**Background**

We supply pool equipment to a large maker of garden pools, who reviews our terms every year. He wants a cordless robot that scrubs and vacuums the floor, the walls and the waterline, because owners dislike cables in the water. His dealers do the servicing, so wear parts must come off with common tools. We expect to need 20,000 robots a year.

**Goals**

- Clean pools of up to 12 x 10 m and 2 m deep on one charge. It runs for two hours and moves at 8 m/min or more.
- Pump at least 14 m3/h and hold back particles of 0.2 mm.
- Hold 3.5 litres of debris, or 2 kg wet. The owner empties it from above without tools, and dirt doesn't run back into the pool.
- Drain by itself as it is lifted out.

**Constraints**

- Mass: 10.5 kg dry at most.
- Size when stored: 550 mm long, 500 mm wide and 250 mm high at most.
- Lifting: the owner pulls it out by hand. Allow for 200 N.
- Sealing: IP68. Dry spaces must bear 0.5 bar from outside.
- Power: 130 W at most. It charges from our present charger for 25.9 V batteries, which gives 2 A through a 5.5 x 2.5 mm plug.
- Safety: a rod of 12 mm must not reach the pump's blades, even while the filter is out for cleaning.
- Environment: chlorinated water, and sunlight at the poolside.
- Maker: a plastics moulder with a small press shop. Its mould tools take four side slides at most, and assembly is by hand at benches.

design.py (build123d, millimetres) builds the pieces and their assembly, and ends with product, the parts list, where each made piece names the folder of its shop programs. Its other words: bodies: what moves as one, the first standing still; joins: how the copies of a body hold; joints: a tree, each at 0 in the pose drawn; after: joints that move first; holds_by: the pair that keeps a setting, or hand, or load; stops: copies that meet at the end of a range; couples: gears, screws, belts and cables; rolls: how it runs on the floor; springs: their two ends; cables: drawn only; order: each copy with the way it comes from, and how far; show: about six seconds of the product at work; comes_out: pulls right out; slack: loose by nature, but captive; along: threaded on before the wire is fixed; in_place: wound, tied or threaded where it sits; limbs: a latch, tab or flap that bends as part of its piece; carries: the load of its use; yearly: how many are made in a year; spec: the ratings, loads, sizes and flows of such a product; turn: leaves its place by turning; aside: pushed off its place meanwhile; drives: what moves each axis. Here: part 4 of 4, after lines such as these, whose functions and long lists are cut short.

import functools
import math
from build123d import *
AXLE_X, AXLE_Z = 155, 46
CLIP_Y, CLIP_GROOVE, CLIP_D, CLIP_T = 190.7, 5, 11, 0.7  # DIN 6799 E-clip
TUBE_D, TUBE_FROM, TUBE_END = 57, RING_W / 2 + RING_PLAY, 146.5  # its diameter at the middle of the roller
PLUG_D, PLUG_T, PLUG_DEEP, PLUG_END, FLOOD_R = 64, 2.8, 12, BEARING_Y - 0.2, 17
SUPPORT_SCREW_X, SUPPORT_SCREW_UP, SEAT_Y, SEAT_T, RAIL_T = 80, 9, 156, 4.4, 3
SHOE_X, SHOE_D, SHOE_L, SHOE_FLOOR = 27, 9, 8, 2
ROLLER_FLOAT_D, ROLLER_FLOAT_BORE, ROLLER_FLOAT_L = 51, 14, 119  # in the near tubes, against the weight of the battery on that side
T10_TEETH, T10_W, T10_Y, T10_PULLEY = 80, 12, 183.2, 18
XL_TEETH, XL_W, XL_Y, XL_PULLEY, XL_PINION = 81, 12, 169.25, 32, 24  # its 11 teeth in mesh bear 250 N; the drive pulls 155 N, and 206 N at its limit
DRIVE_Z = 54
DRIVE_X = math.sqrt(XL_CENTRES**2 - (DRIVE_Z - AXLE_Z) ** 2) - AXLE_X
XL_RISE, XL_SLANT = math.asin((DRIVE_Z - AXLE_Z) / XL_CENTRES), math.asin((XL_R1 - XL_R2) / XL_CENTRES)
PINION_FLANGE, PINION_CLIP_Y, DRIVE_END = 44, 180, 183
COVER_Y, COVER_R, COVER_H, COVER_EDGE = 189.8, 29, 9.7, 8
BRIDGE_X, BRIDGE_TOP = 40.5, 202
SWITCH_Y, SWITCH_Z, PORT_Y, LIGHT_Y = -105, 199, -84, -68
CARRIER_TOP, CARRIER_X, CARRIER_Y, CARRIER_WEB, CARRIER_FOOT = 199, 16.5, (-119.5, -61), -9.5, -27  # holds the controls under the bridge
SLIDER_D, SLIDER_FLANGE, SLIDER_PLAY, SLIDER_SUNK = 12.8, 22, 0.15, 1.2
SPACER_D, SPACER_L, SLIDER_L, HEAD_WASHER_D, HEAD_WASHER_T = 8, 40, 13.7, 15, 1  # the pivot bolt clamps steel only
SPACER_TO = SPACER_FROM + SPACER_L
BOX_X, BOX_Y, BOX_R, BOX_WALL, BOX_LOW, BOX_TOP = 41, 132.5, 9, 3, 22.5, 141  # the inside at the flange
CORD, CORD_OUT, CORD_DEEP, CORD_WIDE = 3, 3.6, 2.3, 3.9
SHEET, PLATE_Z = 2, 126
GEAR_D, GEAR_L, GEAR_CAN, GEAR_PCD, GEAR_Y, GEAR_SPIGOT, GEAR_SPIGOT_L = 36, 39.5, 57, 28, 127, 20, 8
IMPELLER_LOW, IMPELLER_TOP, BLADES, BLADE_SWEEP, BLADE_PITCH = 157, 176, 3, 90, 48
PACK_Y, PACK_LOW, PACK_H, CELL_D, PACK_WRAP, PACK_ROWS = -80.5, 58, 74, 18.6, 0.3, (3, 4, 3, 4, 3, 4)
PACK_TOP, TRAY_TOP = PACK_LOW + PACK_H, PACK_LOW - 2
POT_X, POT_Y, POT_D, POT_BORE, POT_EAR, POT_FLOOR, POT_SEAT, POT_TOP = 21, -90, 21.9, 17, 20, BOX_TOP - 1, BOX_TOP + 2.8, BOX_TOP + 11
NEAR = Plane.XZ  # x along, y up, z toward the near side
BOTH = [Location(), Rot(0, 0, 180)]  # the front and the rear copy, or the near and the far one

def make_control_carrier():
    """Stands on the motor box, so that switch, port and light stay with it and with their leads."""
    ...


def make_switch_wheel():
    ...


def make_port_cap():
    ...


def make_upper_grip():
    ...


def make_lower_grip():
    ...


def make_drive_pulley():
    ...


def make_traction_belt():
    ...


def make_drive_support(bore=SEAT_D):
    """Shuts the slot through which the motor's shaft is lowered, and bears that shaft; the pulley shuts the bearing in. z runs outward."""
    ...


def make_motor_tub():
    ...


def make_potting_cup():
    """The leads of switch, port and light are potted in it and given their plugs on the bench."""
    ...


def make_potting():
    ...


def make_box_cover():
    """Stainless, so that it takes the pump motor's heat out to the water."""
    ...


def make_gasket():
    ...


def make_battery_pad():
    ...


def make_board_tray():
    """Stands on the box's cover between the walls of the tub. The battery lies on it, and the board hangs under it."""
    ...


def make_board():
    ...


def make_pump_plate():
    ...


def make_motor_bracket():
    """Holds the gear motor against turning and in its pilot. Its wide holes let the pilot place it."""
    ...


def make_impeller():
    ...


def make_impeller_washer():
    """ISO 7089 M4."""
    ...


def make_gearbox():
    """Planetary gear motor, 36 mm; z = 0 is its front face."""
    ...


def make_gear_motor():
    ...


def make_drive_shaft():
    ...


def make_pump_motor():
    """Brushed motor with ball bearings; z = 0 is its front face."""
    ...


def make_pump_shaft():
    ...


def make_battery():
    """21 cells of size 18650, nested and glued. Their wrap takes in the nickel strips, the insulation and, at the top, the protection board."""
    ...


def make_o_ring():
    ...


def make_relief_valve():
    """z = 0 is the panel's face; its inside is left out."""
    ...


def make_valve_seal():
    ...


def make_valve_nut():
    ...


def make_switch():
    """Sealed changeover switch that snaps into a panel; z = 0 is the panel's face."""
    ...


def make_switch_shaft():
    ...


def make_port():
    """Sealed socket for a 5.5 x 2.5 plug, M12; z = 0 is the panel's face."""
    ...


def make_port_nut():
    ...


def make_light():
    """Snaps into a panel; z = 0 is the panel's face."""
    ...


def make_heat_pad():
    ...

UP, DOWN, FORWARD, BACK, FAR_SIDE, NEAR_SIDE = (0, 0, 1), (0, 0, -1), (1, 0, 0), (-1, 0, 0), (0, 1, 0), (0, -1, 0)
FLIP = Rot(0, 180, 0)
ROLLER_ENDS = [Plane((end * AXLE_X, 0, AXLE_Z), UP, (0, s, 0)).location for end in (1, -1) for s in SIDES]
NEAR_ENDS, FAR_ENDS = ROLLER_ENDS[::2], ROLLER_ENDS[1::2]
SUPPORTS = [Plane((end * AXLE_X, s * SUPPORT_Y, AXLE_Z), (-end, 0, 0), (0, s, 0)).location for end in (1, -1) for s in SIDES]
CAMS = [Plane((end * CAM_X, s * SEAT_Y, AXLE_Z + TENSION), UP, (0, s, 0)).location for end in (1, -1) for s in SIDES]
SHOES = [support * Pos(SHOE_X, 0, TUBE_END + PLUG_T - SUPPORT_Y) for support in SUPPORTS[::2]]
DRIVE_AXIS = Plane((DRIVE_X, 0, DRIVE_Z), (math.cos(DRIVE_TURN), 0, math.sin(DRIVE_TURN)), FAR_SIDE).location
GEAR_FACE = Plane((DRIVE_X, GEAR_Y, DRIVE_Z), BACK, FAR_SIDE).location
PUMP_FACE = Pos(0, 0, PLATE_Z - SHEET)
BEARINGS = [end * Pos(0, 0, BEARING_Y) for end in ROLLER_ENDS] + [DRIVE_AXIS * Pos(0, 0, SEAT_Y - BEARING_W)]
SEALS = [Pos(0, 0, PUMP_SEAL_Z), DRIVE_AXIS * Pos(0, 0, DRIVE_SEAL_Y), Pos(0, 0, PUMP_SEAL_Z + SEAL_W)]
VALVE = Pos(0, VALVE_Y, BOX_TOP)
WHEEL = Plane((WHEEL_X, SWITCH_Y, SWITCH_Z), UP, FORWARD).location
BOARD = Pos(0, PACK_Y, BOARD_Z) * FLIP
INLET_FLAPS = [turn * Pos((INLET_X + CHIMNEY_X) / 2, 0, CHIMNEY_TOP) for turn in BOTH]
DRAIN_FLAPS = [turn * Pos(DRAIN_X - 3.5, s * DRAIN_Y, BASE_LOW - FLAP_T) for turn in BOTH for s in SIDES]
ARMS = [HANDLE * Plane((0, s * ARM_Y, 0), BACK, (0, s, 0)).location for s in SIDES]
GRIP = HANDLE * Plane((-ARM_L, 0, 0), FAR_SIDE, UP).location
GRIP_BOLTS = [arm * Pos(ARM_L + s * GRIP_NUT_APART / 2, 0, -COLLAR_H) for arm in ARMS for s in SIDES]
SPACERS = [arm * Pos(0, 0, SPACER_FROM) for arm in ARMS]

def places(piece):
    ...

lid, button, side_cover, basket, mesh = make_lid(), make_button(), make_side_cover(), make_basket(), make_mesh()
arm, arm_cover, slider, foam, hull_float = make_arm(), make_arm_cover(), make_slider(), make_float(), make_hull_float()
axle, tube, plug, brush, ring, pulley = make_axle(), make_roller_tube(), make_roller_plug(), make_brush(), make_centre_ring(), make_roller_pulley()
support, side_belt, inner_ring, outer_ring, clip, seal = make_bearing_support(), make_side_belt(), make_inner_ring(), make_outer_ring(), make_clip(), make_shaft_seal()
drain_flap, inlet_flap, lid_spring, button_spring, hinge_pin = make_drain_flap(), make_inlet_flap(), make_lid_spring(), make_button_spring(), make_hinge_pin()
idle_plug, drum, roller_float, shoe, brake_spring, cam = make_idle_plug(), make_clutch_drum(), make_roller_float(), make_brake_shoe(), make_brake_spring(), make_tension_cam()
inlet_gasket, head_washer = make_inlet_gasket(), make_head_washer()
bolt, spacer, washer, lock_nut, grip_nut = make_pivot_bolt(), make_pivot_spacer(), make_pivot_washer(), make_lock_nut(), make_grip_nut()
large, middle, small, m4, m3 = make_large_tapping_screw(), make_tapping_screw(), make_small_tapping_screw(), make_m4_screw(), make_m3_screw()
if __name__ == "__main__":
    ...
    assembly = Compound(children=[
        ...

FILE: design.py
        *[place * inlet_flap for place in INLET_FLAPS],  # Inlet flap
        *[place * drain_flap for place in DRAIN_FLAPS],  # Drain flap
        Location() * make_control_carrier(),  # Control carrier-1
        Pos(0, SWITCH_Y, CARRIER_TOP) * make_switch(),  # Switch-1
        WHEEL * make_switch_shaft(),  # Switch shaft-1
        WHEEL * make_switch_wheel(),  # Switch wheel-1
        Pos(0, PORT_Y, CARRIER_TOP) * make_port(),  # Port-1
        Pos(0, PORT_Y, CARRIER_TOP) * make_port_nut(),  # Port nut-1
        Pos(0, PORT_Y, BRIDGE_TOP) * make_port_cap(),  # Port cap-1
        Pos(0, LIGHT_Y, CARRIER_TOP) * make_light(),  # Light-1
        *[place * arm for place in ARMS],  # Arm
        *[place * arm_cover for place in ARMS],  # Arm cover
        *[place * Pos(0, 0, SPACER_TO) * head_washer for place in ARMS],  # Head washer
        *[place * Pos(0, 0, SPACER_TO + HEAD_WASHER_T) * bolt for place in ARMS],  # Pivot bolt
        *[place * spacer for place in SPACERS],  # Pivot spacer
        *[place * Pos(0, 0, SLIDER_PLAY) * slider for place in SPACERS],  # Slider
        *[place * FLIP * washer for place in SPACERS],  # Pivot washer
        *[place * FLIP * Pos(0, 0, 1) * lock_nut for place in SPACERS],  # Lock nut
        GRIP * make_upper_grip(),  # Upper grip-1
        GRIP * FLIP * make_lower_grip(),  # Lower grip-1
        *[GRIP * turn * foam for turn in (Location(), FLIP)],  # Float
        *[place * FLIP * Pos(0, 0, 3.1) * Rot(0, 0, 90) * grip_nut for place in GRIP_BOLTS],  # Grip nut
        *[end * axle for end in FAR_ENDS],  # Axle
        *[end * drum for end in FAR_ENDS],  # Clutch drum
        *[end * ring for end in FAR_ENDS],  # Centre ring
        *[end * tube for end in ROLLER_ENDS],  # Roller tube
        *[end * brush for end in ROLLER_ENDS],  # Brush
        *[end * plug for end in FAR_ENDS],  # Roller plug
        *[end * idle_plug for end in NEAR_ENDS],  # Idle plug
        *[end * Pos(0, 0, TUBE_END - PLUG_DEEP - 0.15 - ROLLER_FLOAT_L) * roller_float for end in NEAR_ENDS],  # Roller float
        *[end * pulley for end in ROLLER_ENDS],  # Roller pulley
        *[place * Rot(0, 0, 180) * clip for place in (*[end * Pos(0, 0, CLIP_Y) for end in ROLLER_ENDS], DRIVE_AXIS * Pos(0, 0, PINION_CLIP_Y))],  # Clip
        *[place * support for place in SUPPORTS],  # Bearing support
        *[place * cam for place in CAMS],  # Tension cam
        *[place * shoe for place in SHOES],  # Brake shoe
        *[place * Pos(0, 0, SHOE_FLOOR) * brake_spring for place in SHOES],  # Brake spring
        *[place * inner_ring for place in BEARINGS],  # Inner ring
        *[place * outer_ring for place in BEARINGS],  # Outer ring
        *[turn * NEAR.location * Pos(-AXLE_X, AXLE_Z, T10_Y) * side_belt for turn in BOTH],  # Side belt
        *[turn * NEAR.location * Pos(0, AXLE_Z, COVER_Y) * side_cover for turn in BOTH],  # Side cover
        NEAR.location * Pos(-AXLE_X, AXLE_Z, -XL_Y) * Rot(0, 0, math.degrees(XL_RISE)) * make_traction_belt(),  # Traction belt-1
        DRIVE_AXIS * make_drive_pulley(),  # Drive pulley-1
        Plane((DRIVE_X, SEAT_Y, DRIVE_Z), BACK, FAR_SIDE).location * make_drive_support(),  # Drive support-1
        Location() * make_motor_tub(),  # Motor tub-1
        Pos(0, 0, BOX_LOW - SHEET) * make_box_cover(),  # Box cover-1
        Pos(0, 0, BOX_LOW) * make_heat_pad(),  # Heat pad-1
        Pos(0, 0, BOX_LOW + CORD_DEEP / 2) * make_gasket(),  # Gasket-1
        *[place * seal for place in SEALS],  # Shaft seal
        Location() * make_motor_bracket(),  # Motor bracket-1
        GEAR_FACE * make_gearbox(),  # Gearbox-1
        GEAR_FACE * make_gear_motor(),  # Gear motor-1
        DRIVE_AXIS * Pos(0, 0, GEAR_Y) * make_drive_shaft(),  # Drive shaft-1
        PUMP_FACE * make_pump_plate(),  # Pump plate-1
        PUMP_FACE * make_pump_motor(),  # Pump motor-1
        PUMP_FACE * make_pump_shaft(),  # Pump shaft-1
        Location() * make_impeller(),  # Impeller-1
        Pos(0, 0, IMPELLER_TOP) * make_impeller_washer(),  # Impeller washer-1
        Pos(0, PACK_Y, TRAY_TOP) * make_battery_pad(),  # Battery pad-1
        Pos(0, PACK_Y, PACK_LOW) * make_battery(),  # Battery-1
        Location() * make_board_tray(),  # Board tray-1
        BOARD * make_board(),  # Board-1
        Location() * make_potting_cup(),  # Potting cup-1
        Location() * make_potting(),  # Potting-1
        Pos(POT_X, POT_Y, (BOX_TOP + POT_SEAT) / 2) * make_o_ring(),  # O-ring-1
        VALVE * make_relief_valve(),  # Relief valve-1
        VALVE * make_valve_seal(),  # Valve seal-1
        VALVE * make_valve_nut(),  # Valve nut-1
        *[place * large for place in places("Large tapping screw")],  # Large tapping screw
        *[place * middle for place in places("Tapping screw")],  # Tapping screw
        *[place * small for place in places("Small tapping screw")],  # Small tapping screw
        *[place * m4 for place in places("M4 screw")],  # M4 screw
        *[place * m3 for place in places("M3 screw")],  # M3 screw
    ])
